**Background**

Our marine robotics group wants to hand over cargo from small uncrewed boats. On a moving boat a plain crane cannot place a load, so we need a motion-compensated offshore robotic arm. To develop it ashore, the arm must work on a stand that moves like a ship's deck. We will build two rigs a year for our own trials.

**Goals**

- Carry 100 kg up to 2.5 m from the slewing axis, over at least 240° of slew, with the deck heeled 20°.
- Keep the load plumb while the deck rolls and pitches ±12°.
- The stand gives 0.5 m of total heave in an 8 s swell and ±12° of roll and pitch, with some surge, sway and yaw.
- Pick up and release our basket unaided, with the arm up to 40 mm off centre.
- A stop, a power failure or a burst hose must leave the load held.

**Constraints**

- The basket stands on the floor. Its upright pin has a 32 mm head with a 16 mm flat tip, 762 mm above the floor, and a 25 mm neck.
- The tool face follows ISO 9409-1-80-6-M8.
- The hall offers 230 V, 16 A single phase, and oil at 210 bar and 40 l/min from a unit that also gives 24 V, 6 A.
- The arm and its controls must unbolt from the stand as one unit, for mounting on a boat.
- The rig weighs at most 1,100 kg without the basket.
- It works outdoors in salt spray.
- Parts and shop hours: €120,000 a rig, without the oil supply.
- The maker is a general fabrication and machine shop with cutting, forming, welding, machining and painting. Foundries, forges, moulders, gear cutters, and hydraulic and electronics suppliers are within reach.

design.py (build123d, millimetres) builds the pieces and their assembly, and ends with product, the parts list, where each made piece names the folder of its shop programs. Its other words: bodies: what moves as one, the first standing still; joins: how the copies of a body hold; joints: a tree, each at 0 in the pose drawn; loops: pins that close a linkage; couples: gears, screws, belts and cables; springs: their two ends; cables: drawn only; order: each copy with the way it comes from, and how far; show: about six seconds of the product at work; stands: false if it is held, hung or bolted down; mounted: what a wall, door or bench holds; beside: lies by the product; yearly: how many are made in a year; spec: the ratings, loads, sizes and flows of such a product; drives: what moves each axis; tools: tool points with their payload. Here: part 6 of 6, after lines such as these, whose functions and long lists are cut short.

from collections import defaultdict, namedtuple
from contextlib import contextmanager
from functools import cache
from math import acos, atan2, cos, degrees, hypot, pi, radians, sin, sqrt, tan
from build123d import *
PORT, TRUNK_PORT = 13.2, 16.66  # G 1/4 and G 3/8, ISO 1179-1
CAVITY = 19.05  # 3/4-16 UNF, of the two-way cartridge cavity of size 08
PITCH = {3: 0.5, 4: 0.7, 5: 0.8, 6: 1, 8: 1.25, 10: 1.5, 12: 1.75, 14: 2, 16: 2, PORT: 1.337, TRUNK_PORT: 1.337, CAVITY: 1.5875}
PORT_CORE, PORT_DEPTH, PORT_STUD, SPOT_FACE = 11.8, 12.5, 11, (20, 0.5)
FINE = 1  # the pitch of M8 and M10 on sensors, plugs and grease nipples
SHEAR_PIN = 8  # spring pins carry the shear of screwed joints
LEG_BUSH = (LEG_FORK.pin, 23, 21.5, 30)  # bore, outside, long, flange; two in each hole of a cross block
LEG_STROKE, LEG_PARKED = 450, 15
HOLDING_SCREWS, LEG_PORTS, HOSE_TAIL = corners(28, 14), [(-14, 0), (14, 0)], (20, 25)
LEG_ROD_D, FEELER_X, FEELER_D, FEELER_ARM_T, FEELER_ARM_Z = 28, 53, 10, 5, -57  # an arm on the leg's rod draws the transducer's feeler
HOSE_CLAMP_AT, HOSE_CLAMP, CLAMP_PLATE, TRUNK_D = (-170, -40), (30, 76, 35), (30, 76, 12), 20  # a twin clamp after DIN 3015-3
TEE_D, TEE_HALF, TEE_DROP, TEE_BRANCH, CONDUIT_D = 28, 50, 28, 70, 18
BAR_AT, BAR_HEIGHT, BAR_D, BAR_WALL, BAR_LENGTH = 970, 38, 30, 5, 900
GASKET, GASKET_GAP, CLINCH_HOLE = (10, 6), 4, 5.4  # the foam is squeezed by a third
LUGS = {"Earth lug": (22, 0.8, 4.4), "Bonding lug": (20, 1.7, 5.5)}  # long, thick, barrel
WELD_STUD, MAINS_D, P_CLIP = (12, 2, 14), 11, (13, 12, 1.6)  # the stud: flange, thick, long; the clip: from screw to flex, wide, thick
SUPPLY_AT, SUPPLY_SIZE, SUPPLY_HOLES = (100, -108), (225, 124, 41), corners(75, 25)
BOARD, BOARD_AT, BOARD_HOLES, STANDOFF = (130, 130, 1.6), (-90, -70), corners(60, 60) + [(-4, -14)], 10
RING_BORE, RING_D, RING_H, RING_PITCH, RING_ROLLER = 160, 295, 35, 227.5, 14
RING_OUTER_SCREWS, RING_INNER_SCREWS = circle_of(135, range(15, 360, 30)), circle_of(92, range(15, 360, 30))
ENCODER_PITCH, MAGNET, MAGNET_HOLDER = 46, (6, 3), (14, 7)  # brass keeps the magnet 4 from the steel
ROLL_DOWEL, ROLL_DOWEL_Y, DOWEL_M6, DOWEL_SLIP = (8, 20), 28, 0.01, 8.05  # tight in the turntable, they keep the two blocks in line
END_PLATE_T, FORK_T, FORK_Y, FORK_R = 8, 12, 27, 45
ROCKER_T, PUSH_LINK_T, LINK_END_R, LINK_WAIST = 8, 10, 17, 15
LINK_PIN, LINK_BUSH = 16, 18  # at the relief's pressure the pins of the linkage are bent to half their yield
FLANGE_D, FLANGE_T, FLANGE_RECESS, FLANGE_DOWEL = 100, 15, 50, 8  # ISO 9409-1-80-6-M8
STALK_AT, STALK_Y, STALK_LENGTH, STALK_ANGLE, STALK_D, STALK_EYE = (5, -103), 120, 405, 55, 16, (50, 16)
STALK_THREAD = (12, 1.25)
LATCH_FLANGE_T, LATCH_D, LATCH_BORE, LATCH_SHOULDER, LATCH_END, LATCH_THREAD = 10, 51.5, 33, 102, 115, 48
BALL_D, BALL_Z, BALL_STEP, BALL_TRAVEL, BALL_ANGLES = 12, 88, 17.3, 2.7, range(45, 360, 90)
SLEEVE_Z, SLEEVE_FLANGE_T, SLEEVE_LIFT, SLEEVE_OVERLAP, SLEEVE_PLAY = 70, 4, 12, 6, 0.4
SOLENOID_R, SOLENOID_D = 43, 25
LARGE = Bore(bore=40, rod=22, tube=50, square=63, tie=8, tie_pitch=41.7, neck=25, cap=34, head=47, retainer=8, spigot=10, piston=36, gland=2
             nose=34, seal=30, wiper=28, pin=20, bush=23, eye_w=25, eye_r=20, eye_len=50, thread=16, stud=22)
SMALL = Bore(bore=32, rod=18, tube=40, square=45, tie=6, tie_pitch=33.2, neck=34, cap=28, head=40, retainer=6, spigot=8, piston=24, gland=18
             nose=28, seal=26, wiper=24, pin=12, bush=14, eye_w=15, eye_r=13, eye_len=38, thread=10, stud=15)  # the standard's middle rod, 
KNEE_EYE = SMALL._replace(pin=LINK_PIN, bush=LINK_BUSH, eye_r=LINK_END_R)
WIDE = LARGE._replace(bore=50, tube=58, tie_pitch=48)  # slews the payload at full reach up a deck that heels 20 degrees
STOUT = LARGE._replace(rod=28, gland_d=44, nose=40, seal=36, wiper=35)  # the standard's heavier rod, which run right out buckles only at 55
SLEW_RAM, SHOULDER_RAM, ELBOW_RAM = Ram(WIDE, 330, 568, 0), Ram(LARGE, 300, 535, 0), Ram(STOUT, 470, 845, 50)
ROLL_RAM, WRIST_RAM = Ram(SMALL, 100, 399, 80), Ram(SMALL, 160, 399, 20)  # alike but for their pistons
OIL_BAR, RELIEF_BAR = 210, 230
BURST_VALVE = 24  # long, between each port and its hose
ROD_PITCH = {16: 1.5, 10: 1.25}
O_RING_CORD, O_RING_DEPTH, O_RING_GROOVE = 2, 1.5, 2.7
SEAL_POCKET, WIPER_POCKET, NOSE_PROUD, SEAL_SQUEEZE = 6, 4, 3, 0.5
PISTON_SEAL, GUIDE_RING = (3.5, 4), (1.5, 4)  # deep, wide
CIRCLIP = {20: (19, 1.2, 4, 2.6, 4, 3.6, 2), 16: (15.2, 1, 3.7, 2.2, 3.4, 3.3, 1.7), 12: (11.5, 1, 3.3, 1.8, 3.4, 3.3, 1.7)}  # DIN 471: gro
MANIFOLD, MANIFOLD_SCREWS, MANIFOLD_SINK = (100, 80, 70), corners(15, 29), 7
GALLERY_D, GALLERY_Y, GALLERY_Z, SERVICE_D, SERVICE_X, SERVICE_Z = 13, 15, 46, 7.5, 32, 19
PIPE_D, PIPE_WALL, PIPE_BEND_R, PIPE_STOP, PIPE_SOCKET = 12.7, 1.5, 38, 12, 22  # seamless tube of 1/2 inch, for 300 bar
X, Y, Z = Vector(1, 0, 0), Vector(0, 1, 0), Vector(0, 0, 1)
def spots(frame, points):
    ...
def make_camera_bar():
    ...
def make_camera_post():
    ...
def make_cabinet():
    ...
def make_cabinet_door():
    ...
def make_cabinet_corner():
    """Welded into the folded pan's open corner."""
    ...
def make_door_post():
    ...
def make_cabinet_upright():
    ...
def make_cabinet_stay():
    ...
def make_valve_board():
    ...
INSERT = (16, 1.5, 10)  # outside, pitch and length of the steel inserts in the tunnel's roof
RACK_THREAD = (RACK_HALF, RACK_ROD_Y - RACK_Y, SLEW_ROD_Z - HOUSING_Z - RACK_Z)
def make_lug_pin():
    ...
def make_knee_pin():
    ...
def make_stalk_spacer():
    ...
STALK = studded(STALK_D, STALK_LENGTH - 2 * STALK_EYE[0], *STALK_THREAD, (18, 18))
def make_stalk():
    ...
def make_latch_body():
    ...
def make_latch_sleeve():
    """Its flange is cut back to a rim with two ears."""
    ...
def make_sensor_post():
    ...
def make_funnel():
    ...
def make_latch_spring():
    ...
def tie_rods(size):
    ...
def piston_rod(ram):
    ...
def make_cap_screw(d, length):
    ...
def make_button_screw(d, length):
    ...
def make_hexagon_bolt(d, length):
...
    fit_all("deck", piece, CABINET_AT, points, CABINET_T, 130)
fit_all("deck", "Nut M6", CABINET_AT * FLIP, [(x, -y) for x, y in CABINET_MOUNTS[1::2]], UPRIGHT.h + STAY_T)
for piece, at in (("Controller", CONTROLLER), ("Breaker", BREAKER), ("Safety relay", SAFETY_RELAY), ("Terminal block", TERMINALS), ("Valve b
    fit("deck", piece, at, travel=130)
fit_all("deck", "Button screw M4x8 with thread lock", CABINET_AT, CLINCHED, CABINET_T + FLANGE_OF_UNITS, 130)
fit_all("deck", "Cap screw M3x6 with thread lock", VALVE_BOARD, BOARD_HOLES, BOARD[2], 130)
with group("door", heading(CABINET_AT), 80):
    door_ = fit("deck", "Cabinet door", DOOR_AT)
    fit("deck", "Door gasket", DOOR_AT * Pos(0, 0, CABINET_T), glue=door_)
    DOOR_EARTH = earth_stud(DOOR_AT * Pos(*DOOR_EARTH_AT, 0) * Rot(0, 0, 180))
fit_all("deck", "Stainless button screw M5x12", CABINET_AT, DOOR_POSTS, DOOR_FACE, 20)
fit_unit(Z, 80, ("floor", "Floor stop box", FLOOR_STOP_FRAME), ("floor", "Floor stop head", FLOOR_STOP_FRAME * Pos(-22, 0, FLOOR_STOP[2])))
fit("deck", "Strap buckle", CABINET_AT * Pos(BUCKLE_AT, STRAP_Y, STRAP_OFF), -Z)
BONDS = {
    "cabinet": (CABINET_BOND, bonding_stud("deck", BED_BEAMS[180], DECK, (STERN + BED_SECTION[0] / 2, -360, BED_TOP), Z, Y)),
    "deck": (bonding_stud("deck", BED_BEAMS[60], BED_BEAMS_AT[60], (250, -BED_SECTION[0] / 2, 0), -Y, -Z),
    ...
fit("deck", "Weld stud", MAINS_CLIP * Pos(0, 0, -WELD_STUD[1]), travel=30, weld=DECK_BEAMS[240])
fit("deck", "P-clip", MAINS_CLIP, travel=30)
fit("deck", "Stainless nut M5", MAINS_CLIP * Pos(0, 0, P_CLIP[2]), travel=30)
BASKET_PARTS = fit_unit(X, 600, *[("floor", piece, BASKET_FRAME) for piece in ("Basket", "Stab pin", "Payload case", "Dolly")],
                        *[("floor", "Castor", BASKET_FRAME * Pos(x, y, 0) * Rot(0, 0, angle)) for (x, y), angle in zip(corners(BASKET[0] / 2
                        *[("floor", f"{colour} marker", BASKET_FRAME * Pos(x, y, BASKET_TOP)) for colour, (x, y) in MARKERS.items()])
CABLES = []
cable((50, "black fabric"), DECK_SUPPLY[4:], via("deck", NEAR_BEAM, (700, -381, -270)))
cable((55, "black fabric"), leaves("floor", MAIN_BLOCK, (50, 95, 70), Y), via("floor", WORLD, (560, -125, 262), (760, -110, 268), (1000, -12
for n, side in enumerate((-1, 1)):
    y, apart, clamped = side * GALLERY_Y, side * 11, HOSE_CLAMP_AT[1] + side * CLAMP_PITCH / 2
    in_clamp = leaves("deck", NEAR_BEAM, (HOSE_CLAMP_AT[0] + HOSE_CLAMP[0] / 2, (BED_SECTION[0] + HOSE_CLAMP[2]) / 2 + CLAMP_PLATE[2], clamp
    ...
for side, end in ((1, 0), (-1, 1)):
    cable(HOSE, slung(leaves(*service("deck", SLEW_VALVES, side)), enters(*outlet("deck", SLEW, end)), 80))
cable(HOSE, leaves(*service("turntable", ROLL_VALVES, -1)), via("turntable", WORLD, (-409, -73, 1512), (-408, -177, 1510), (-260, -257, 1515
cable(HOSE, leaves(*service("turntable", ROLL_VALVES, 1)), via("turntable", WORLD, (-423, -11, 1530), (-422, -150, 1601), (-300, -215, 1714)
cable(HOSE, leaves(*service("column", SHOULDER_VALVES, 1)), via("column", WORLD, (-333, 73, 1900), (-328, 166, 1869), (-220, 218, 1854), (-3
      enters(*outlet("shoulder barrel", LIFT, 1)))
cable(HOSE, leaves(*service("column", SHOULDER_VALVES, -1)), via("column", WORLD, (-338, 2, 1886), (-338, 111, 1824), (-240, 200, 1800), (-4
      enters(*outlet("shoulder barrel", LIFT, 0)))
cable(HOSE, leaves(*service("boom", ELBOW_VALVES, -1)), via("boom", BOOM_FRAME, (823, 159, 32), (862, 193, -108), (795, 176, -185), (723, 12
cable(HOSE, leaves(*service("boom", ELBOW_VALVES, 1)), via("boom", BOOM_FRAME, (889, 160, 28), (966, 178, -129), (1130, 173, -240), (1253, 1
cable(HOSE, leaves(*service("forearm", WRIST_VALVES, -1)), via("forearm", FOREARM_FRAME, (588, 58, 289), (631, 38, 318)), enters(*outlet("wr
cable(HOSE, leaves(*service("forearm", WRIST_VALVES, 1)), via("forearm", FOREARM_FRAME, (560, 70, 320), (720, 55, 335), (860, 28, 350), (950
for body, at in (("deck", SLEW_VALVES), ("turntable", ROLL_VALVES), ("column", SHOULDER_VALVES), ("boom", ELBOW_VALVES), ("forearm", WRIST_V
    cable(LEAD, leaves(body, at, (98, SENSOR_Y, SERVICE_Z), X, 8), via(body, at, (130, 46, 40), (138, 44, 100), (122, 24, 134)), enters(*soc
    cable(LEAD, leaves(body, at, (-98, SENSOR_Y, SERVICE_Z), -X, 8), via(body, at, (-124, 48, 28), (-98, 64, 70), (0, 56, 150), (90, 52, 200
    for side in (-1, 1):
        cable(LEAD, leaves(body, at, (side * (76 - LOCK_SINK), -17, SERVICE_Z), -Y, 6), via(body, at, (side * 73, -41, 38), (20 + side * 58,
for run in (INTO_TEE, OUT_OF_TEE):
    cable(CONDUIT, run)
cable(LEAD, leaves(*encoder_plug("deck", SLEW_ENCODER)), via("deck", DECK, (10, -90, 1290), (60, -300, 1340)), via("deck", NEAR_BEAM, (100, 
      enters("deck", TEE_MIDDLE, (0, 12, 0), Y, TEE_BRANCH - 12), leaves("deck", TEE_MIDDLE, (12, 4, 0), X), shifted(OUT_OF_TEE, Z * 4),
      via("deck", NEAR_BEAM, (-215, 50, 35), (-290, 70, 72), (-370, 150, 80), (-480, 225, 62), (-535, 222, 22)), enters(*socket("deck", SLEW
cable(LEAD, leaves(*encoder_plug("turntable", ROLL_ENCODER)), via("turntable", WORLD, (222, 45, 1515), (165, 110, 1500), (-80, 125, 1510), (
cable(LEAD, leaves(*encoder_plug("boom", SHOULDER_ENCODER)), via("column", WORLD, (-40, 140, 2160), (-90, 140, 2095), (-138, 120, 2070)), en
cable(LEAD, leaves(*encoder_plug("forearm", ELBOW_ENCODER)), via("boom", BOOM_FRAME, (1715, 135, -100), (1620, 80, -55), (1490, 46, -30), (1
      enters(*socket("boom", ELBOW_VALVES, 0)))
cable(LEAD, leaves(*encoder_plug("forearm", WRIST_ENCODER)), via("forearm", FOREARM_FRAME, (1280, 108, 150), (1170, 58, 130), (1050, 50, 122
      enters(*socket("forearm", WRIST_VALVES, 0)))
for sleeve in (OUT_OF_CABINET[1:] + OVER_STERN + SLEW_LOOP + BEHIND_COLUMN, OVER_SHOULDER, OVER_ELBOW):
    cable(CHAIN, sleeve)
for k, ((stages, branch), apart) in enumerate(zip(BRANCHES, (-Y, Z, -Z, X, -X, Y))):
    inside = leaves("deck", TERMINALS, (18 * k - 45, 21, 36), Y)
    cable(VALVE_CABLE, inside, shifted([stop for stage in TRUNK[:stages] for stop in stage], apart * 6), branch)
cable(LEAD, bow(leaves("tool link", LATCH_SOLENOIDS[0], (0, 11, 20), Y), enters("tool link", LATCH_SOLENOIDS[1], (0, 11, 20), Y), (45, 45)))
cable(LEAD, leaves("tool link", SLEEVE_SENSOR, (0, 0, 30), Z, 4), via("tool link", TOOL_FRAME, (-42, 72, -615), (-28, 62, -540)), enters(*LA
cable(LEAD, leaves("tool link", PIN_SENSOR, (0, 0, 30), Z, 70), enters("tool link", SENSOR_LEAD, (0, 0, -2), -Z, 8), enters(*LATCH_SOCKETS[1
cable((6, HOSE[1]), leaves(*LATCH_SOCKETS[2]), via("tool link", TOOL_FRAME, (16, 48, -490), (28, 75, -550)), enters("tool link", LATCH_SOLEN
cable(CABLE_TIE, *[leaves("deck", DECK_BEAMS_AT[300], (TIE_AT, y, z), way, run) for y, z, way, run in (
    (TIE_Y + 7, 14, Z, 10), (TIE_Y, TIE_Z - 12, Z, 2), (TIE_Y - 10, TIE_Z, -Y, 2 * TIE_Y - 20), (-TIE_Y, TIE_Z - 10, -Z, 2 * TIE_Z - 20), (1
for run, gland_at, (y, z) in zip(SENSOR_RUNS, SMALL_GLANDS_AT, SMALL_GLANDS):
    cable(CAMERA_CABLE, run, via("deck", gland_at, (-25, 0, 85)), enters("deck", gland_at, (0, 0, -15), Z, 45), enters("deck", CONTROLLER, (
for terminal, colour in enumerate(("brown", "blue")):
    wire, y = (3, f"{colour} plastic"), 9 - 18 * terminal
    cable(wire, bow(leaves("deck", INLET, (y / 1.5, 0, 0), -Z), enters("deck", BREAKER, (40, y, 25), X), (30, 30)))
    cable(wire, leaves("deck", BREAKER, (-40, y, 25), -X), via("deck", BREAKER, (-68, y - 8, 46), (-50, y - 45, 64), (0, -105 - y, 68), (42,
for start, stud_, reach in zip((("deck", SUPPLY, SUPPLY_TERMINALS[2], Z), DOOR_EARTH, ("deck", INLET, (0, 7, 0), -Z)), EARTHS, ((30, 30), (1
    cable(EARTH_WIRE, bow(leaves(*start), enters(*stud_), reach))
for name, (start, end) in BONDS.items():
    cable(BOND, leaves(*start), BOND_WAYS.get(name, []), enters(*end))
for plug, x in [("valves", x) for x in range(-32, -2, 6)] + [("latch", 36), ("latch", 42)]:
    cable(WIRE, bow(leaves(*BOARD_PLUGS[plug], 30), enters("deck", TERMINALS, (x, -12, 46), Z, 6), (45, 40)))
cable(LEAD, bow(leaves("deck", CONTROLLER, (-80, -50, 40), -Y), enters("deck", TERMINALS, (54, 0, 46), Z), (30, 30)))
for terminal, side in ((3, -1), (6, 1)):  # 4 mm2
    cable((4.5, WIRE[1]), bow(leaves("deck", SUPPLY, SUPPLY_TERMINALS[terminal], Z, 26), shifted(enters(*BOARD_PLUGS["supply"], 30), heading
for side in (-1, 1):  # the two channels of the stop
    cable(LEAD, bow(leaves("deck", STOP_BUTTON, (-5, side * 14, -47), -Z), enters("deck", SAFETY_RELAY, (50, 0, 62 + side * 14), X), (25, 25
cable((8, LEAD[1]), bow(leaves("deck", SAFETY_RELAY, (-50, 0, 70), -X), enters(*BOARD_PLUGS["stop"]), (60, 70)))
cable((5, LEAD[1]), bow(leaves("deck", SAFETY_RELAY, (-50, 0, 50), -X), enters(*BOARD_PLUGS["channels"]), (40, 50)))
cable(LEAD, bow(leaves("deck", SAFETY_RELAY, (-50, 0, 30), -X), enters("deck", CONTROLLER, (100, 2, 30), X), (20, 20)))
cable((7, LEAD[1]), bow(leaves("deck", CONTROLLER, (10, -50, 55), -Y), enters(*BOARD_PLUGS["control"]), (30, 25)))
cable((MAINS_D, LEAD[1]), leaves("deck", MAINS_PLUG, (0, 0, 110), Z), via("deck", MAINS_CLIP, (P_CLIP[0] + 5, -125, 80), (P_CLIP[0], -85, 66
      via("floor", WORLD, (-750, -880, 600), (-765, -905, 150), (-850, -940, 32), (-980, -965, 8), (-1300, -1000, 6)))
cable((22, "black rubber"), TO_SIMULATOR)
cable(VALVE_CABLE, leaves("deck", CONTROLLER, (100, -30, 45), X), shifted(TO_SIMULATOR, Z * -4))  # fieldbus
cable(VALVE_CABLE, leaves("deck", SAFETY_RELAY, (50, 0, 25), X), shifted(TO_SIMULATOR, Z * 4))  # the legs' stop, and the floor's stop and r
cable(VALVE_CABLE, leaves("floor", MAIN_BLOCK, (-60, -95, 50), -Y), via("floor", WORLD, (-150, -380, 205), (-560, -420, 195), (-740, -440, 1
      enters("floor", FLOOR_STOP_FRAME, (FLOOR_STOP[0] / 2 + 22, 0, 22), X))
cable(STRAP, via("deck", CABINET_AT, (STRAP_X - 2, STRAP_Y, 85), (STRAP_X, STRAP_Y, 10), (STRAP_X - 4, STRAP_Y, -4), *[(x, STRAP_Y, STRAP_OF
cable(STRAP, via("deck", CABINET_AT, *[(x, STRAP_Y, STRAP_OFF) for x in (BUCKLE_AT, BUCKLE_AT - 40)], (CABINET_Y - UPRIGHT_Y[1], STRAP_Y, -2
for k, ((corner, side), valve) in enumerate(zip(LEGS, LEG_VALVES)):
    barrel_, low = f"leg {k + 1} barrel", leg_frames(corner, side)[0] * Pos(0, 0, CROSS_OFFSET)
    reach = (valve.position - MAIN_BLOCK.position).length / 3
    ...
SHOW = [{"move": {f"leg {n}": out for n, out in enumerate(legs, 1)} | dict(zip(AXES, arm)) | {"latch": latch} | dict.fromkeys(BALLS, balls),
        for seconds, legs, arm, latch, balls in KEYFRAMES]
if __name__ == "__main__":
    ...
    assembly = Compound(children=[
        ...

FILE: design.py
        *[at * make_lug_pin() for at in PLACES["Lug pin"]],  # Lug pin
        *[at * make_knee_pin() for at in PLACES["Knee pin"]],  # Knee pin
        *[at * make_threaded_rod(12, STALK_PIN_LENGTH) for at in PLACES["Stalk cross rod"]],  # Stalk cross rod
        *[at * make_stalk_spacer() for at in PLACES["Stalk spacer"]],  # Stalk spacer
        *[at * make_stalk() for at in PLACES["Stalk"]],  # Stalk
        *[at * make_stalk_eye() for at in PLACES["Stalk eye"]],  # Stalk eye
        *[at * make_hexagon_bolt(12, 30) for at in PLACES["Stainless hexagon bolt M12x30"]],  # Stainless hexagon bolt M12x30
        *[at * make_nut(12) for at in PLACES["Stainless nut M12"]],  # Stainless nut M12
        *[at * make_latch_body() for at in PLACES["Latch body"]],  # Latch body
        *[at * make_proximity_sensor() for at in PLACES["Proximity sensor"]],  # Proximity sensor
        *[at * make_sensor_post() for at in PLACES["Sensor post"]],  # Sensor post
        *[at * make_cap_screw(5, 12) for at in PLACES["Stainless cap screw M5x12"]],  # Stainless cap screw M5x12
        *[at * make_lead_bung() for at in PLACES["Lead bung"]],  # Lead bung
        *[at * make_cap_screw(8, 20) for at in PLACES["Stainless cap screw M8x20"]],  # Stainless cap screw M8x20
        *[at * make_spring_pin(FLANGE_DOWEL, 20) for at in PLACES["Stainless spring pin 8x20"]],  # Stainless spring pin 8x20
        *[at * make_solenoid() for at in PLACES["Latch solenoid"]],  # Latch solenoid
        *[at * make_solenoid_plunger() for at in PLACES["Solenoid plunger"]],  # Solenoid plunger
        *[at * make_latch_spring() for at in PLACES["Latch spring"]],  # Latch spring
        *[at * make_ball() for at in PLACES["Latch ball"]],  # Latch ball
        *[at * make_latch_sleeve() for at in PLACES["Latch sleeve"]],  # Latch sleeve
        *[at * make_nut(4) for at in PLACES["Stainless nut M4"]],  # Stainless nut M4
        *[at * make_funnel() for at in PLACES["Funnel"]],  # Funnel
        *[at * make_camera_bar() for at in PLACES["Camera bar"]],  # Camera bar
        *[at * make_set_screw(8, 12) for at in PLACES["Set screw M8x12"]],  # Set screw M8x12
        *[at * make_camera_post() for at in PLACES["Camera post"]],  # Camera post
        *[at * make_bar_plug() for at in PLACES["Bar plug"]],  # Bar plug
        *[at * make_camera_head() for at in PLACES["Camera head"]],  # Camera head
        *[at * make_camera() for at in PLACES["Camera"]],  # Camera
        *[at * make_camera_lens() for at in PLACES["Camera lens"]],  # Camera lens
        *[at * make_inertial_unit() for at in PLACES["Inertial unit"]],  # Inertial unit
        *[at * make_junction_box() for at in PLACES["Junction box"]],  # Junction box
        *[at * make_cabinet_upright() for at in PLACES["Cabinet upright"]],  # Cabinet upright
        *[at * make_cap_screw(6, 30) for at in PLACES["Cap screw M6x30"]],  # Cap screw M6x30
        *[at * make_cabinet_stay() for at in PLACES["Cabinet stay"]],  # Cabinet stay
        *[at * make_cabinet() for at in PLACES["Cabinet"]],  # Cabinet
        *[at * make_cabinet_corner() for at in PLACES["Cabinet corner"]],  # Cabinet corner
        *[at * make_door_post() for at in PLACES["Door post"]],  # Door post
        *[at * make_clinch_nut() for at in PLACES["Clinch nut"]],  # Clinch nut
        *[at * make_standoff() for at in PLACES["Standoff"]],  # Standoff
        *[at * make_cable_gland(12, 6) for at in PLACES["Small cable gland"]],  # Small cable gland
        *[at * make_lock_nut(12) for at in PLACES["Small gland nut"]],  # Small gland nut
        *[at * make_cable_gland(40, 28) for at in PLACES["Large cable gland"]],  # Large cable gland
        *[at * make_lock_nut(40) for at in PLACES["Large gland nut"]],  # Large gland nut
        *[at * make_stop_body() for at in PLACES["Stop button"]],  # Stop button
        *[at * make_stop_head() for at in PLACES["Stop button head"]],  # Stop button head
        *[at * make_stop_nut() for at in PLACES["Stop button nut"]],  # Stop button nut
        *[at * make_stop_contacts() for at in PLACES["Stop button contacts"]],  # Stop button contacts
        *[at * make_mains_inlet() for at in PLACES["Mains inlet"]],  # Mains inlet
        *[at * make_mains_collar() for at in PLACES["Mains collar"]],  # Mains collar
        *[at * make_mains_plug() for at in PLACES["Mains plug"]],  # Mains plug
        *[at * make_button_screw(5, 16) for at in PLACES["Earth stud"]],  # Earth stud
        *[at * make_earth_washer() for at in PLACES["Earth lock washer"]],  # Earth lock washer
        *[at * make_earth_lug(*LUGS["Earth lug"]) for at in PLACES["Earth lug"]],  # Earth lug
        *[at * make_earth_lug(*LUGS["Bonding lug"]) for at in PLACES["Bonding lug"]],  # Bonding lug
        *[at * make_weld_stud() for at in PLACES["Weld stud"]],  # Weld stud
        *[at * make_p_clip() for at in PLACES["P-clip"]],  # P-clip
        *[at * make_strap_buckle() for at in PLACES["Strap buckle"]],  # Strap buckle
        *[at * make_nut(5) for at in PLACES["Stainless nut M5"]],  # Stainless nut M5
        *[at * make_power_supply() for at in PLACES["Power supply"]],  # Power supply

        *[at * make_button_screw(4, 6) for at in PLACES["Button screw M4x6 with thread lock"]],  # Button screw M4x6 with thread lock
        *[at * make_cap_screw(6, 35) for at in PLACES["Cap screw M6x35"]],  # Cap screw M6x35
        *[at * make_controller() for at in PLACES["Controller"]],  # Controller
        *[at * make_breaker() for at in PLACES["Breaker"]],  # Breaker
        *[at * make_safety_relay() for at in PLACES["Safety relay"]],  # Safety relay
        *[at * make_terminal_block() for at in PLACES["Terminal block"]],  # Terminal block
        *[at * make_valve_board() for at in PLACES["Valve board"]],  # Valve board
        *[at * make_cap_screw(3, 6) for at in PLACES["Cap screw M3x6 with thread lock"]],  # Cap screw M3x6 with thread lock
        *[at * make_cabinet_door() for at in PLACES["Cabinet door"]],  # Cabinet door
        *[at * make_door_gasket() for at in PLACES["Door gasket"]],  # Door gasket
        *[at * make_button_screw(5, 12) for at in PLACES["Stainless button screw M5x12"]],  # Stainless button screw M5x12
        *[at * make_floor_stop_box() for at in PLACES["Floor stop box"]],  # Floor stop box
        *[at * make_stop_head() for at in PLACES["Floor stop head"]],  # Floor stop head
        *[at * make_basket() for at in PLACES["Basket"]],  # Basket
        *[at * make_stab_pin() for at in PLACES["Stab pin"]],  # Stab pin
        *[at * make_payload_case() for at in PLACES["Payload case"]],  # Payload case
        *[at * make_dolly() for at in PLACES["Dolly"]],  # Dolly
        *[at * make_castor() for at in PLACES["Castor"]],  # Castor
        *[at * make_marker() for at in PLACES["Red marker"]],  # Red marker
        *[at * make_marker() for at in PLACES["Green marker"]],  # Green marker
        *[at * make_marker() for at in PLACES["Yellow marker"]],  # Yellow marker
        *[at * make_marker() for at in PLACES["Blue marker"]],  # Blue marker
    ])

STEEL, SHEET, ALLOY = "structural steel S355", "steel DC01", "aluminium 6061-T6"
GREY, WHITE, BLACK, ZINC, ANODISED = "#9a9ea3 paint", "#f0efe9 paint", "#17171a paint", "zinc steel", "anodised aluminium"
MADE = [
    (STEEL, GREY, "Floor short beam, Floor long beam, Floor cross beam, Floor foot, Floor leg plate, Lifting lug, Deck short beam, Deck long beam, Deck leg plate, Ledge, Deck gusset, Boom nose"),
    (STEEL, WHITE, "Bed short beam, Bed long beam, Bed fore beam, Bed aft beam, Bed ledge, Bed gusset, Slew plate, Slew anchor, Anchor gusset, Bar lug, Screw seat, Valve seat, Clamp plate"),
    (STEEL, WHITE, "Column table, Roll lug, Foot side, Table gusset, Column tube, Column web, Valve shelf, Roll pad, Column head"),
    (STEEL, WHITE, "Boom tube, Boom cap, Cheek sleeve, Hose cover, Belly side, Belly pad, Belly floor, Forearm tube, Forearm cap, Forearm end, Wrist block, Fold lug, Wrist fork"),
    (STEEL, WHITE, "Tool tube, Tool head, Tool lug, Tool flange"),
    (STEEL, BLACK, "Leg fork, Cross block, Slew cap, Slew head, Slew retainer, Large cap, Small cap, Large head, Small head, Large retainer, Small retainer"),
    (STEEL, BLACK, "Elbow head, Elbow retainer, Slew barrel, Shoulder barrel, Elbow barrel, Small barrel"),
    (STEEL, ZINC, "Large clevis, Small clevis, Roll clevis, Large rod eye, Small rod eye, Rocker, Push link, Rocker hub, Link web"),
    ("steel C45", "steel", "Slew piston, Large piston, Elbow piston, Roll piston, Wrist piston"),
    ("alloy steel 42CrMo4", "chrome", "Slew piston rod, Shoulder piston rod, Elbow piston rod, Small piston rod"),
    ("alloy steel 42CrMo4", ZINC, "Rack, Pinion"),
    ("alloy steel 42CrMo4", "chrome", "Leg pin, Large clevis pin, Small clevis pin, Roll pin, Pivot pin, Wrist pin, Lug pin, Knee pin, Rocker pin, Stalk"),
    ("phosphor bronze", "bronze", "Large gland, Elbow gland, Small gland, Rack guide"),
    ("brass C360", "brass", "Magnet holder"),
    (ALLOY, ANODISED, "Turntable, Tail plate, Roll block, Tray bracket, Camera bar, Camera post, Cabinet upright, Stalk spacer, Funnel, Pin cap, Cheek rib, Boom strip, Sensor post, Door post"),
    (ALLOY, BLACK, "Slew housing, Rack cover, Rod hood, Hood floor"),
    (ALLOY, "#a9aaa8 paint", "Shoulder cheek, Elbow cheek"),
    ("aluminium 7075-T6", ANODISED, "Manifold"),
    ("galvanised steel DX51D", ZINC, "Short tray, Forearm tray, Boom root tray, Boom ramp tray, Boom tip tray, Cabinet stay"),
    (SHEET, "#c5c9c9 paint", "Cabinet"),
    (SHEET, BLACK, "Cabinet door"),
    ("mild steel S235", "#c5c9c9 paint", "Cabinet corner"),
    ("stainless steel 316", "stainless steel", "Latch body"),
    ("stainless steel 420", "stainless steel", "Latch sleeve"),
    ("stainless steel 304", "stainless steel", "Latch spring"),
    ("FR4", "green", "Valve board"),
    (STEEL, WHITE, "Bed near beam, Bed far beam, Anchor block, Pipe clamp plate, Nose block"),
    (STEEL, ZINC, "Wrist rod eye"),
    ("stainless steel 316", "stainless steel", "Outer riser, Inner riser, Return pipe"),
]
PIECES = {name: {"folder": name.lower().replace(" ", "_"), "material": material, "finish": finish} for material, finish, names in MADE for name in names.split(", ")}
PIECES["Bed ledge"]["folder"] = PIECES["Ledge"]["folder"]


def thread(male, d, pitch, start, end):
    """Along z between two heights, or between two points."""
    start, end = ((0, 0, p) if isinstance(p, (int, float)) else p for p in (start, end))
    return {"male": male, "d": d, "pitch": pitch, "from": xyz(start), "to": xyz(end)}


def stud_threads(shape, d, pitch):
    back, front = shape.outside[0][1], shape.outside[-1][1]
    return [thread(True, d, pitch, back, shape.grooves[0][1]), thread(True, d, pitch, front, shape.grooves[1][2])]


for kind, ram in (("Slew", SLEW_RAM), ("Shoulder", SHOULDER_RAM), ("Elbow", ELBOW_RAM), ("Small", WRIST_RAM)):
    PIECES[f"{kind} piston rod"]["threads"] = stud_threads(piston_rod(ram), ram.size.thread, ROD_PITCH[ram.size.thread])
for series, s in (("Large", LARGE), ("Small", SMALL)):
    PIECES[f"{series} cap"]["threads"] = [thread(False, s.tie, PITCH[s.tie], (x, y, 0), (x, y, -2 * s.tie - 1)) for x, y in tie_rods(s)]
EYES = (("Large", LARGE), ("Small", SMALL), ("Wrist", KNEE_EYE))
for series, s in EYES:
    PIECES[f"{series} rod eye"]["threads"] = [thread(False, s.thread, ROD_PITCH[s.thread], *[(0, y - s.eye_len, s.eye_w / 2) for y in (0, s.stud + 2)])]
for kind, s in (("Slew", WIDE), ("Large", LARGE), ("Elbow", LARGE), ("Roll", SMALL), ("Wrist", SMALL)):
    PIECES[f"{kind} piston"]["threads"] = [thread(False, s.thread, ROD_PITCH[s.thread], s.piston, s.piston - s.stud - 2)]
PIECES["Rack"]["threads"] = [thread(False, LARGE.thread, ROD_PITCH[LARGE.thread], RACK_THREAD, Vector(RACK_THREAD) - X * (LARGE.stud + 2))]
PIECES["Stalk"]["threads"] = stud_threads(STALK, *STALK_THREAD)
PIECES["Latch body"]["threads"] = [thread(True, LATCH_THREAD, 1.5, LATCH_END, LATCH_SHOULDER + 3)]
PIECES["Funnel"]["threads"] = [thread(False, LATCH_THREAD, 1.5, LATCH_SHOULDER, LATCH_END)]


def buy(names, bought, finish=None, material=None, **more):
    for name in names.split(", "):
        PIECES[name] = {key: value for key, value in dict(bought=bought, finish=finish, material=material, **more).items() if value}


STANDARDS = {"cap screw": "ISO4762", "button screw": "ISO7380", "hexagon bolt": "ISO4017", "set screw": "ISO4026", "nut": "ISO4032"}
for name in PLACES:
    kind, _, size = name.removeprefix("Stainless ").removesuffix(" with thread lock").rpartition(" ")
    if kind.lower() in STANDARDS:
        buy(name, f"{STANDARDS[kind.lower()]} {size}", "stainless steel" if name.startswith("Stainless") else ZINC)
for kind, (d, length) in TIE_RODS.items():  # studs of class 10.9, threaded only at their ends and painted with their cylinder
    buy(f"{kind} tie rod", f"ROD M{d}x{length}", BLACK)
O_RING_RUBBER = "rubber NBR 90 Shore A"  # hard enough for the relief's pressure without back-up rings
for series, s in (("Slew", WIDE), ("Large", LARGE), ("Small", SMALL)):
    buy(f"{series} O-ring", f"ORING {s.bore - 2 * O_RING_DEPTH:g}x{O_RING_CORD}", "black rubber", O_RING_RUBBER)
    buy(f"{series} piston seal", f"piston seal ring {s.bore} x {s.bore - 2 * PISTON_SEAL[0]:g} x {PISTON_SEAL[1]}, 400 bar", "black rubber", "rubber NBR")
    buy(f"{series} guide ring", f"split piston guide ring {s.bore} x {s.bore - 2 * GUIDE_RING[0]:g} x {GUIDE_RING[1]}", "brown plastic", "PTFE", flexible=True)
LINED = dict(finish="tin-plated steel", material="mild steel strip with sintered bronze and PTFE lining")
buy("Elbow O-ring", f"ORING {STOUT.gland_d - 2 * O_RING_DEPTH:g}x{O_RING_CORD}", "black rubber", O_RING_RUBBER)
for series, s in (("Large", LARGE), ("Elbow", STOUT), ("Small", SMALL)):
    buy(f"{series} rod seal", f"hydraulic rod seal {s.rod} x {s.seal} x 5, u-cup, 250 bar", "black rubber", "rubber NBR")
    buy(f"{series} wiper", f"rod wiper ring {s.rod} x {s.wiper} x {WIPER_POCKET}, metal cased", "black rubber", "rubber NBR")
RUSTLESS = dict(finish="stainless steel", material="stainless steel 420")  # hardened, and as strong as spring steel
for series, s in EYES:
    buy(f"{series} eye bush", f"wrapped composite bush {s.pin} x {s.bush} x {s.eye_w}", **LINED)
    groove, thick = CIRCLIP[s.pin][:2]
    buy(f"Circlip {s.pin}", f"shaft circlip DIN 471 {s.pin} x {thick}, groove {groove} x {thick + 0.1:g}, stainless", **RUSTLESS, flexible=True)
buy("Leg bush", "flanged composite bush {} x {} x {}, flange {}".format(*LEG_BUSH), **LINED)
buy("Rocker bush", f"wrapped composite bush {LINK_PIN} x {LINK_BUSH} x {FORK_T}", **LINED)
buy("Link bush", f"wrapped composite bush {LINK_PIN} x {LINK_BUSH} x {PUSH_LINK_T}", **LINED)
buy("Roll bush", "flanged composite bush 30 x 34 x 26, flange 42", **LINED)
buy("Cheek bush", "flanged composite bush 30 x 34 x 16, flange 42", **LINED)
buy("Wrist bush", "flanged composite bush 20 x 23 x 11.5, flange 30", **LINED)
for length in (20, 40, 60):
    buy(f"Spring pin {SHEAR_PIN}x{length}", f"slotted spring pin ISO 8752 {SHEAR_PIN} x {length}, heavy duty, martensitic stainless", **RUSTLESS)
buy("Dowel pin", "hardened dowel pin {} m6 x {}, stainless, ISO 8734".format(*ROLL_DOWEL), **RUSTLESS)
buy("Stainless spring pin 8x20", "slotted spring pin ISO 8752 8 x 20, heavy duty, A2", "stainless steel", "stainless spring steel 301")
buy("Flange bolt M12x25", "hex flange bolt M12 x 25, class 8.8, zinc plated, DIN 6921", ZINC, "steel, class 8.8", threads=[thread(True, 12, PITCH[12], -3.5, -25)])
buy("Clinch nut", "CLINCH M4", ZINC)
buy("Stalk cross rod", f"ROD M12x{STALK_PIN_LENGTH}", "stainless steel")
# Rigid eyes, which the nuts clamp
buy("Stalk eye", "rigid female eye end M12 x 1.25, bore 12", "stainless steel", "stainless steel 316", threads=[thread(False, *STALK_THREAD, -STALK_EYE[0], 22 - STALK_EYE[0])])
buy("Latch ball", f"BALL {BALL_D}", "stainless steel")
buy("Encoder magnet", "diametrically magnetised encoder magnet {} x {}, N35, nickel plated".format(*MAGNET), "nickel", "NdFeB", grams=0.6)
buy("Thread insert", "solid threaded insert M10, outside M{} x {}, {} long, stainless".format(*INSERT), "stainless steel", "stainless steel 304", threads=[thread(True, *INSERT[:2], 0, -INSERT[2]), thread(False, 10, PITCH[10], 0, -INSERT[2])])
buy("Grease nipple", "stainless cone-headed grease nipple, straight, thread M8 x 1", "stainless steel", "stainless steel 304", grams=4.4, threads=[thread(True, 8, FINE, 0, -5.5)])
buy("Lead bung", "rubber cable grommet for a hole of 12 and a lead of 4", "black rubber", "rubber EPDM")
buy("Hose clamp", f"twin hose clamp DIN 3015-3 for {TRUNK_D} mm, with its cover plate", "light grey plastic", "PA6")
buy("Pipe clamp", f"twin pipe clamp DIN 3015-3 for {PIPE_D} mm, with its cover plate", "black plastic", "PA6")
buy("Conduit tee", f"tee for corrugated conduit of {CONDUIT_D} mm, on a screw foot", "black plastic", "PA6")
buy("Standoff", f"STANDOFF M3x{STANDOFF}")
buy("Earth stud", "ISO7380 M5x16", "stainless steel")
buy("Earth lock washer", "toothed lock washer DIN 6797 A 5.3", "stainless steel", "stainless spring steel 301")
buy("Earth lug", "crimp ring terminal M5, 2.5 mm2", "tin-plated steel", "copper")
buy("Bonding lug", "crimp ring terminal M5, 6 mm2", "tin-plated steel", "copper")
buy("Weld stud", "earthing weld stud M5 x {2} with a contact flange of {0} x {1}, stainless".format(*WELD_STUD), "stainless steel", "stainless steel 304", threads=[thread(True, 5, PITCH[5], WELD_STUD[2], WELD_STUD[1])])
buy("P-clip", f"cushioned cable clip DIN 3016-1 for {MAINS_D} mm, hole for M5", ZINC, "steel", grams=6.5)
buy("Strap buckle", "cam buckle of a lashing strap", ZINC, "zinc", grams=60)
buy("Bar plug", f"rubber bung for a bore of {BAR_D - 2 * BAR_WALL}", "black rubber", "rubber EPDM")
buy("Door gasket", f"self-adhesive closed-cell foam tape {GASKET[0]} x {GASKET[1]}", "black rubber", "foam EPDM")
buy("Rubber buffer", "conical rubber buffer 34 x 38, stud M8", "black rubber", "rubber NR", threads=[thread(True, 8, PITCH[8], 0, -12)])
RING_NAME = "bolted crossed roller bearing 160 x 295 x 35, static 173 kN, sealed, with two grease holes in the inner ring's face"
buy("Slewing ring outer", RING_NAME, "steel", "bearing steel 100Cr6", grams=6546)
buy("Slewing ring inner", RING_NAME, "steel", "bearing steel 100Cr6", grams=4854, threads=[thread(False, 10, PITCH[10], (x, y, RING_H), (x, y, 0)) for x, y in RING_INNER_SCREWS])
IN_PORT, IN_TRUNK_PORT, IN_CAVITY = (dict(threads=[thread(True, d, PITCH[d], -neck, -PORT_STUD)]) for d, neck in ((PORT, 0), (TRUNK_PORT, 0), (CAVITY, CARTRIDGE_NECK)))
buy("Hose union", "straight hydraulic hose fitting G 1/4 for DN 6, with face seal, 400 bar", ZINC, "steel", **IN_PORT)
buy("Trunk union", "straight hydraulic hose fitting G 3/8 for DN 12, with face seal, 400 bar", ZINC, "steel", **IN_TRUNK_PORT)
buy("Wrist union", "straight hydraulic hose fitting G 3/8 for DN 8, with face seal, 400 bar", ZINC, "steel", **IN_TRUNK_PORT)
buy("Trunk elbow", "hydraulic hose fitting for DN 12, swept 90 degrees, with swivel nut and adapter G 3/8, 400 bar", ZINC, "steel", **IN_TRUNK_PORT)
buy("Pipe union", "twin-ferrule fitting for tube of 1/2 inch, stud G 3/8 with face seal, 350 bar", "stainless steel", "stainless steel 316", **IN_TRUNK_PORT)
buy("Pipe hose end", "hydraulic hose fitting for DN 12 with a twin-ferrule nut for tube of 1/2 inch, 350 bar", "stainless steel", "stainless steel 316")
buy("Hose elbow", "adjustable hydraulic hose elbow G 1/4 with O-ring, 400 bar", ZINC, "steel", **IN_PORT)
# Each is set to shut at one and a half times its cylinder's full flow
buy("Burst valve", "hose burst valve G 1/4, male and female, adjustable from 4 to 25 l/min, 350 bar", ZINC, "steel",
    threads=IN_PORT["threads"] + [thread(False, PORT, PITCH[PORT], BURST_VALVE, BURST_VALVE - PORT_DEPTH)])
buy("Port plug", "screw plug G 3/8 with face seal, 400 bar", ZINC, "steel", **IN_TRUNK_PORT)
buy("Drain plug", "taper screw plug DIN 906 M8 x 1, with sealant", ZINC, "steel", threads=[thread(True, 8, FINE, 0, -8)])
buy("Lock valve", "solenoid poppet valve 2/2, normally closed, tight both ways, size 08 cartridge 3/4-16 UNF, 24 V 10 W, 250 bar", BLACK, "steel", grams=260, **IN_CAVITY)
buy("Relief valve", f"direct-acting poppet relief valve, size 08 cartridge 3/4-16 UNF, set to {RELIEF_BAR} bar", ZINC, "steel", grams=120, **IN_CAVITY)
buy("Pressure sensor", "pressure sensor 400 bar, M10 x 1, 24 V, 4 to 20 mA, M12 plug", "stainless steel", "stainless steel 316", grams=45, threads=[thread(True, 10, FINE, 0, -8)])
buy("Servo valve", "servo valve ISO 4401-03 with on-board electronics, enable input and fieldbus, 24 V 24 W, 20 l/min, 315 bar", BLACK, "steel", grams=2500)
buy("Encoder", "absolute magnetic encoder 36 mm, 16 bit, 24 V, IP67, M12 plug", BLACK, "aluminium", grams=90)
buy("Latch solenoid", f"tubular pull solenoid 24 V 60 W at 10% duty, {SOLENOID_D} x 46, 16 N at a stroke of 12", "stainless steel", "steel", grams=140, threads=[thread(True, 6, PITCH[6], 0, -8)])
buy("Solenoid plunger", PIECES["Latch solenoid"]["bought"], "stainless steel", "steel", grams=18, threads=[thread(True, 4, PITCH[4], SLEEVE_Z, SLEEVE_Z - LATCH_FLANGE_T)])
buy("Proximity sensor", "inductive sensor M8 x 1 x 30, flush, 2 mm, PNP, 24 V, IP68, with lead", "stainless steel", "stainless steel 316", grams=12, threads=[thread(True, 8, FINE, 0, 30)])
LEG_NAME = f"hydraulic servo cylinder 50/{LEG_ROD_D}, stroke {LEG_STROKE}, 160 bar, with non-rotating rod, swivel yoke, transducer arm and valve face"
buy("Leg barrel", LEG_NAME, "#8d9298 paint", "steel", grams=14000, threads=[thread(False, 5, PITCH[5], (side * 38, side * y, z), (side * 29, side * y, z)) for side in (-1, 1) for y, z in TRANSDUCER_SCREWS]
    + [thread(False, 6, PITCH[6], at, at - Y * 13) for at in spots(LEG_PORT_FACE, HOLDING_SCREWS)])
buy("Leg rod", LEG_NAME, "chrome", "steel", grams=4600)
buy("Leg swivel", LEG_NAME, BLACK, "steel", grams=1000)
TRANSDUCER_NAME = f"magnetostrictive linear position sensor {LEG_STROKE} mm with push rod, 24 V"
buy("Leg transducer", TRANSDUCER_NAME, "#1f7fd0 paint", "aluminium", grams=900)
buy("Transducer feeler", TRANSDUCER_NAME, "stainless steel", "stainless steel 304", grams=200, threads=[thread(False, 5, PITCH[5], *[(FEELER_X, 0, FEELER_ARM_Z - z) for z in (0, 12)])])
buy("Leg valve", "proportional valve, A and B open to the return at rest, 24 V, 40 l/min, 160 bar", BLACK, "steel", grams=1600)
buy("Leg holding valve", "dual counterbalance valve, flanged with O-rings, vented, 40 l/min, set to 200 bar, pilot ratio 4 to 1", GREY, "steel", grams=900)
buy("Main valve block", "hydraulic supply valve block with filter, check valves, normally open dump valve, 160 bar reducer and fused junction box, 24 V, 250 bar", GREY, "aluminium", grams=12000)
buy("Junction box", "passive sensor and actuator junction box, three M8 sockets, 24 V 6 A, IP67", "black plastic", "PA6", grams=50)
buy("Inertial unit", "inertial sensor, six axes, 24 V, IP67", "#c8702a paint", "aluminium", grams=180)
CAMERA_NAME = "machine vision camera 24 V 4 W with 8 mm lens, on a ball head"
buy("Camera head", CAMERA_NAME, ANODISED, "aluminium", grams=70, threads=[thread(True, 6, PITCH[6], 0, -10)])
buy("Camera", CAMERA_NAME, ANODISED, "aluminium", grams=160)
buy("Camera lens", CAMERA_NAME, BLACK, "aluminium", grams=110)
buy("Power supply", "enclosed power supply 24 V 600 W, 25 A, 225 x 124 x 41", "aluminium", "aluminium", grams=980, threads=[thread(False, 4, PITCH[4], (x, y, 0), (x, y, 4)) for x, y in SUPPLY_HOLES])
buy("Controller", "real-time motion controller 24 V 40 W with fieldbus and camera ports", "dark grey plastic", "aluminium", grams=1300)
buy("Breaker", "residual current circuit breaker with overload trip, 2 pole, C 6 A, 30 mA type A, 230 V, on a screw foot", "light grey plastic", "PA6 V0", grams=230)
buy("Safety relay", "safety relay, two channels, monitored reset, 3 NO contacts of 6 A and 1 NC, 24 V, on a screw foot", "#e6c020 plastic", "PA6 V0", grams=190)
buy("Terminal block", "terminal block 22 poles with bridges, 2.5 mm2, 24 A, on a screw foot", "grey plastic", "PA6 V0", grams=190)
for series, d, cable in (("Small", 12, "3.5 to 7"), ("Large", 40, "22 to 32")):
    name = f"short nylon cable gland M{d} with lock nut, for {cable} mm"
    buy(f"{series} cable gland", name, "black plastic", "PA6", threads=[thread(True, d, 1.5, 0, -9)])
    buy(f"{series} gland nut", name, "black plastic", "PA6", threads=[thread(False, d, 1.5, 0, 5)])
STOP_NAME = "emergency stop button 22 mm, 40 mm head, twist release, 2 NC"
buy("Stop button", STOP_NAME, "black plastic", "PA6", threads=[thread(True, 22, 1.5, 0, -13)])
buy("Stop button nut", STOP_NAME, "black plastic", "PA6", threads=[thread(False, 22, 1.5, -8, -2)])
buy("Stop button head", STOP_NAME, "#c0281e plastic", "PA6")
buy("Stop button contacts", STOP_NAME, "grey plastic", "PA6")
FLOOR_STOP_NAME = "emergency stop station with 2 NC and a reset button, IP65"

buy("Floor stop box", FLOOR_STOP_NAME, "#e6c020 plastic", "PA6", grams=230)
buy("Floor stop head", FLOOR_STOP_NAME, "#c0281e plastic", "PA6", grams=20)
INLET_NAME = "CEE appliance inlet with connector, 230 V 16 A, IP44"
buy("Mains inlet, Mains plug", INLET_NAME, "#c5c9c9 plastic", "PA6", grams=110)
buy("Mains collar", INLET_NAME, "#1f4fb0 plastic", "PA6", grams=30)
for names, finish, grams in (("Basket", WHITE, 9000), ("Castor", "white plastic", 600), ("Stab pin", "stainless steel", 1200), ("Payload case", "#d8261c plastic", 5000), ("Dolly", "plywood", 7000),
                             ("Red marker", "#e0303a plastic", 60), ("Green marker", "#1e9a4a plastic", 60), ("Yellow marker", "#e6e02a plastic", 60), ("Blue marker", "#1f5fe0 plastic", 60)):
    buy(names, "payload basket on its dolly", finish, prop=True, grams=grams)


def thrust(bore, rod, bar=OIL_BAR):
    """Newtons that a cylinder pulls and pushes with."""
    return [100 * int(bar / 10 * pi / 4 * area / 100) for area in (bore**2 - rod**2, bore**2)]


def drive(joint_, actuator, rated, peak, speed):
    return {"joint": joint_, "by": list(actuator[:2]), "rated": rated, "peak": peak, "speed": speed, "brake": True}


product = {
    "name": "Motion-compensated offshore robot arm on its ship motion simulator",
    "yearly": 2,
    "pieces": PIECES,
    "bodies": dict(BODIES),
    # "glue" on pistons, rod eyes, rack, funnel and sensors is anaerobic lock in their threads, and on the legs' pins a retainer in their forks. Every screw and nut but the earth's gets it too
    "joins": JOINS,
    # The ranges of hinges that only follow their loop (cylinder pivots, rocker, knee, the legs' crosses) are outer bounds: the strokes end them
    # The elbow folds right in only with the boom raised: the controller keeps the tool clear of the bed and the basket
    "joints": JOINTS,
    "loops": LOOPS,
    "couples": [{"follows": "slew", "drive": "slew stroke", "ratio": round(1 / SLEW_RATIO, 4), "between": ["Pinion-1", "Rack-1"]}],
    "drives": [
        drive("slew stroke", SLEW, *thrust(*WIDE[:2]), 25),
        drive("roll stroke", LEAN, *thrust(*SMALL[:2]), 65),
        drive("shoulder stroke", LIFT, *thrust(*LARGE[:2]), 130),
        drive("elbow stroke", FOLD, *thrust(*STOUT[:2]), 150),
        drive("wrist stroke", TILT, *thrust(*SMALL[:2]), 55),
        drive("latch", SOLENOID_PARTS[0], 32, 32, 100) | {"brake": False},
        *[drive(f"leg {n}", parts, *thrust(50, LEG_ROD_D, 160), 300) for n, parts in enumerate(LEG_CYLINDERS, 1)],
    ],
    "tools": [{"on": "Latch body-1", "at": xyz((LATCH * Pos(0, 0, BALL_Z)).position), "payload_kg": 100}],
    "springs": [{"copy": "Latch spring-1", "from": ["tool link", xyz((LATCH * Pos(0, 0, LATCH_FLANGE_T)).position)], "to": ["latch sleeve", xyz((LATCH * Pos(0, 0, SLEEVE_Z)).position)]}],
    # Mains, 230 V 2 A: inlet, two-pole residual current breaker, power supply. Earth: inlet, power supply and door each to a stud of its own in the cabinet, and straps of 6 mm2 on to every frame and link.
    # 24 V, 25 A, from the power supply (17 A at most) by 4 mm2 to the valve board, and nowhere else. Behind its 20 A fuse each branch has its own, and cores of 0.5 mm2 or more.
    # 24 V control rail, fused at 4 A: the controller (1.7 A), which feeds cameras and inertial unit (0.6 A) by their own leads. The safety relay's coil (0.1 A) is fused at 1 A.
    # 24 V valve rails, two, fused at 4 A each: three and two servo valves with their own drivers (1 A each at most), one cable each from the terminal block, which adds the fieldbus.
    # Each valve reads and feeds the encoder and the two pressure sensors of its axis through its M12 sockets.
    # Watchdog: the controller's watchdog output holds the board's two relays only while its program runs, oil, encoders and fieldbus are sound, and lock rail and latch read back as it has set them.
    # Stop: the button on the cabinet, the one on the floor and one watchdog relay lie in series in both channels of the safety relay, which closes again only on the floor's reset button.
    # Its first contact feeds the lock rail, its second the latch, and its third the simulator's valves; its NC contact tells the controller. Lock rail and latch also pass the other watchdog relay.
    # 24 V lock rail, fused at 5 A ahead of its contacts: ten lock valves (0.42 A each) and the servo valves' enable inputs. Without the rail, both lines of every cylinder are shut and the arm holds.
    # 24 V latch output, fused at 5 A ahead of its contacts and switched on the board by the controller: two solenoids (2.5 A each for 0.3 s, then pulsed down to 0.75 A, which they bear for ever), by the latch cable.
    # From the junction box on the tool link, that cable also takes the two proximity sensors (10 mA each) to the controller's inputs: it lifts only when the pin is seated and the sleeve closed.
    # The simulator has its own 24 V in the power unit, whose lead lies in the supply hoses' sleeve. For the leg valves (0.8 A each) and the dump valve (0.8 A) it is fused at 6 A in the main valve block, and goes by the
    # stop cable through the safety relay: on a stop the leg valves centre, the legs' holding valves shut and the supply is dumped. The fieldbus runs to the main valve block, and on to each leg's valve and transducer.
    # Oil: 210 bar for the arm and 160 bar for the legs, from the power unit through the main valve block. Each port of the arm's cylinders has a burst valve, and each line a relief valve behind its lock valve.
    "cables": CABLES,
    "order": ORDER,
    "show": SHOW,
    "stands": False,
    "mounted": FEET,  # by an M16 floor anchor each, which belongs to the building
    "beside": BASKET_PARTS,
    "spec": {
        "grams": 840000,  # an estimate: 220 kg of arm, 170 kg of bed and 450 kg of simulator
        "volts": 230,
        "watts": 450,
        "flows": [{"of": "hydraulic oil", "bar": OIL_BAR, "bore": 9, **{mouth: xyz((SLEW_VALVES * Pos(side * (MANIFOLD[0] / 2 + 30), GALLERY_Y, GALLERY_Z)).position) for mouth, side in (("in", -1), ("out", 1))}}],
        "mates": [["Tool flange-1", "PCD 80"], ["Manifold-1", "G1/4"]],
        "loads": [{"on": "Latch body-1", "newtons": 1000, "way": [0, 0, -1]}, *[{"in": actuator.barrel, "bar": OIL_BAR} for actuator in (SLEW, LEAN, LIFT, FOLD, TILT)]],
    },
}
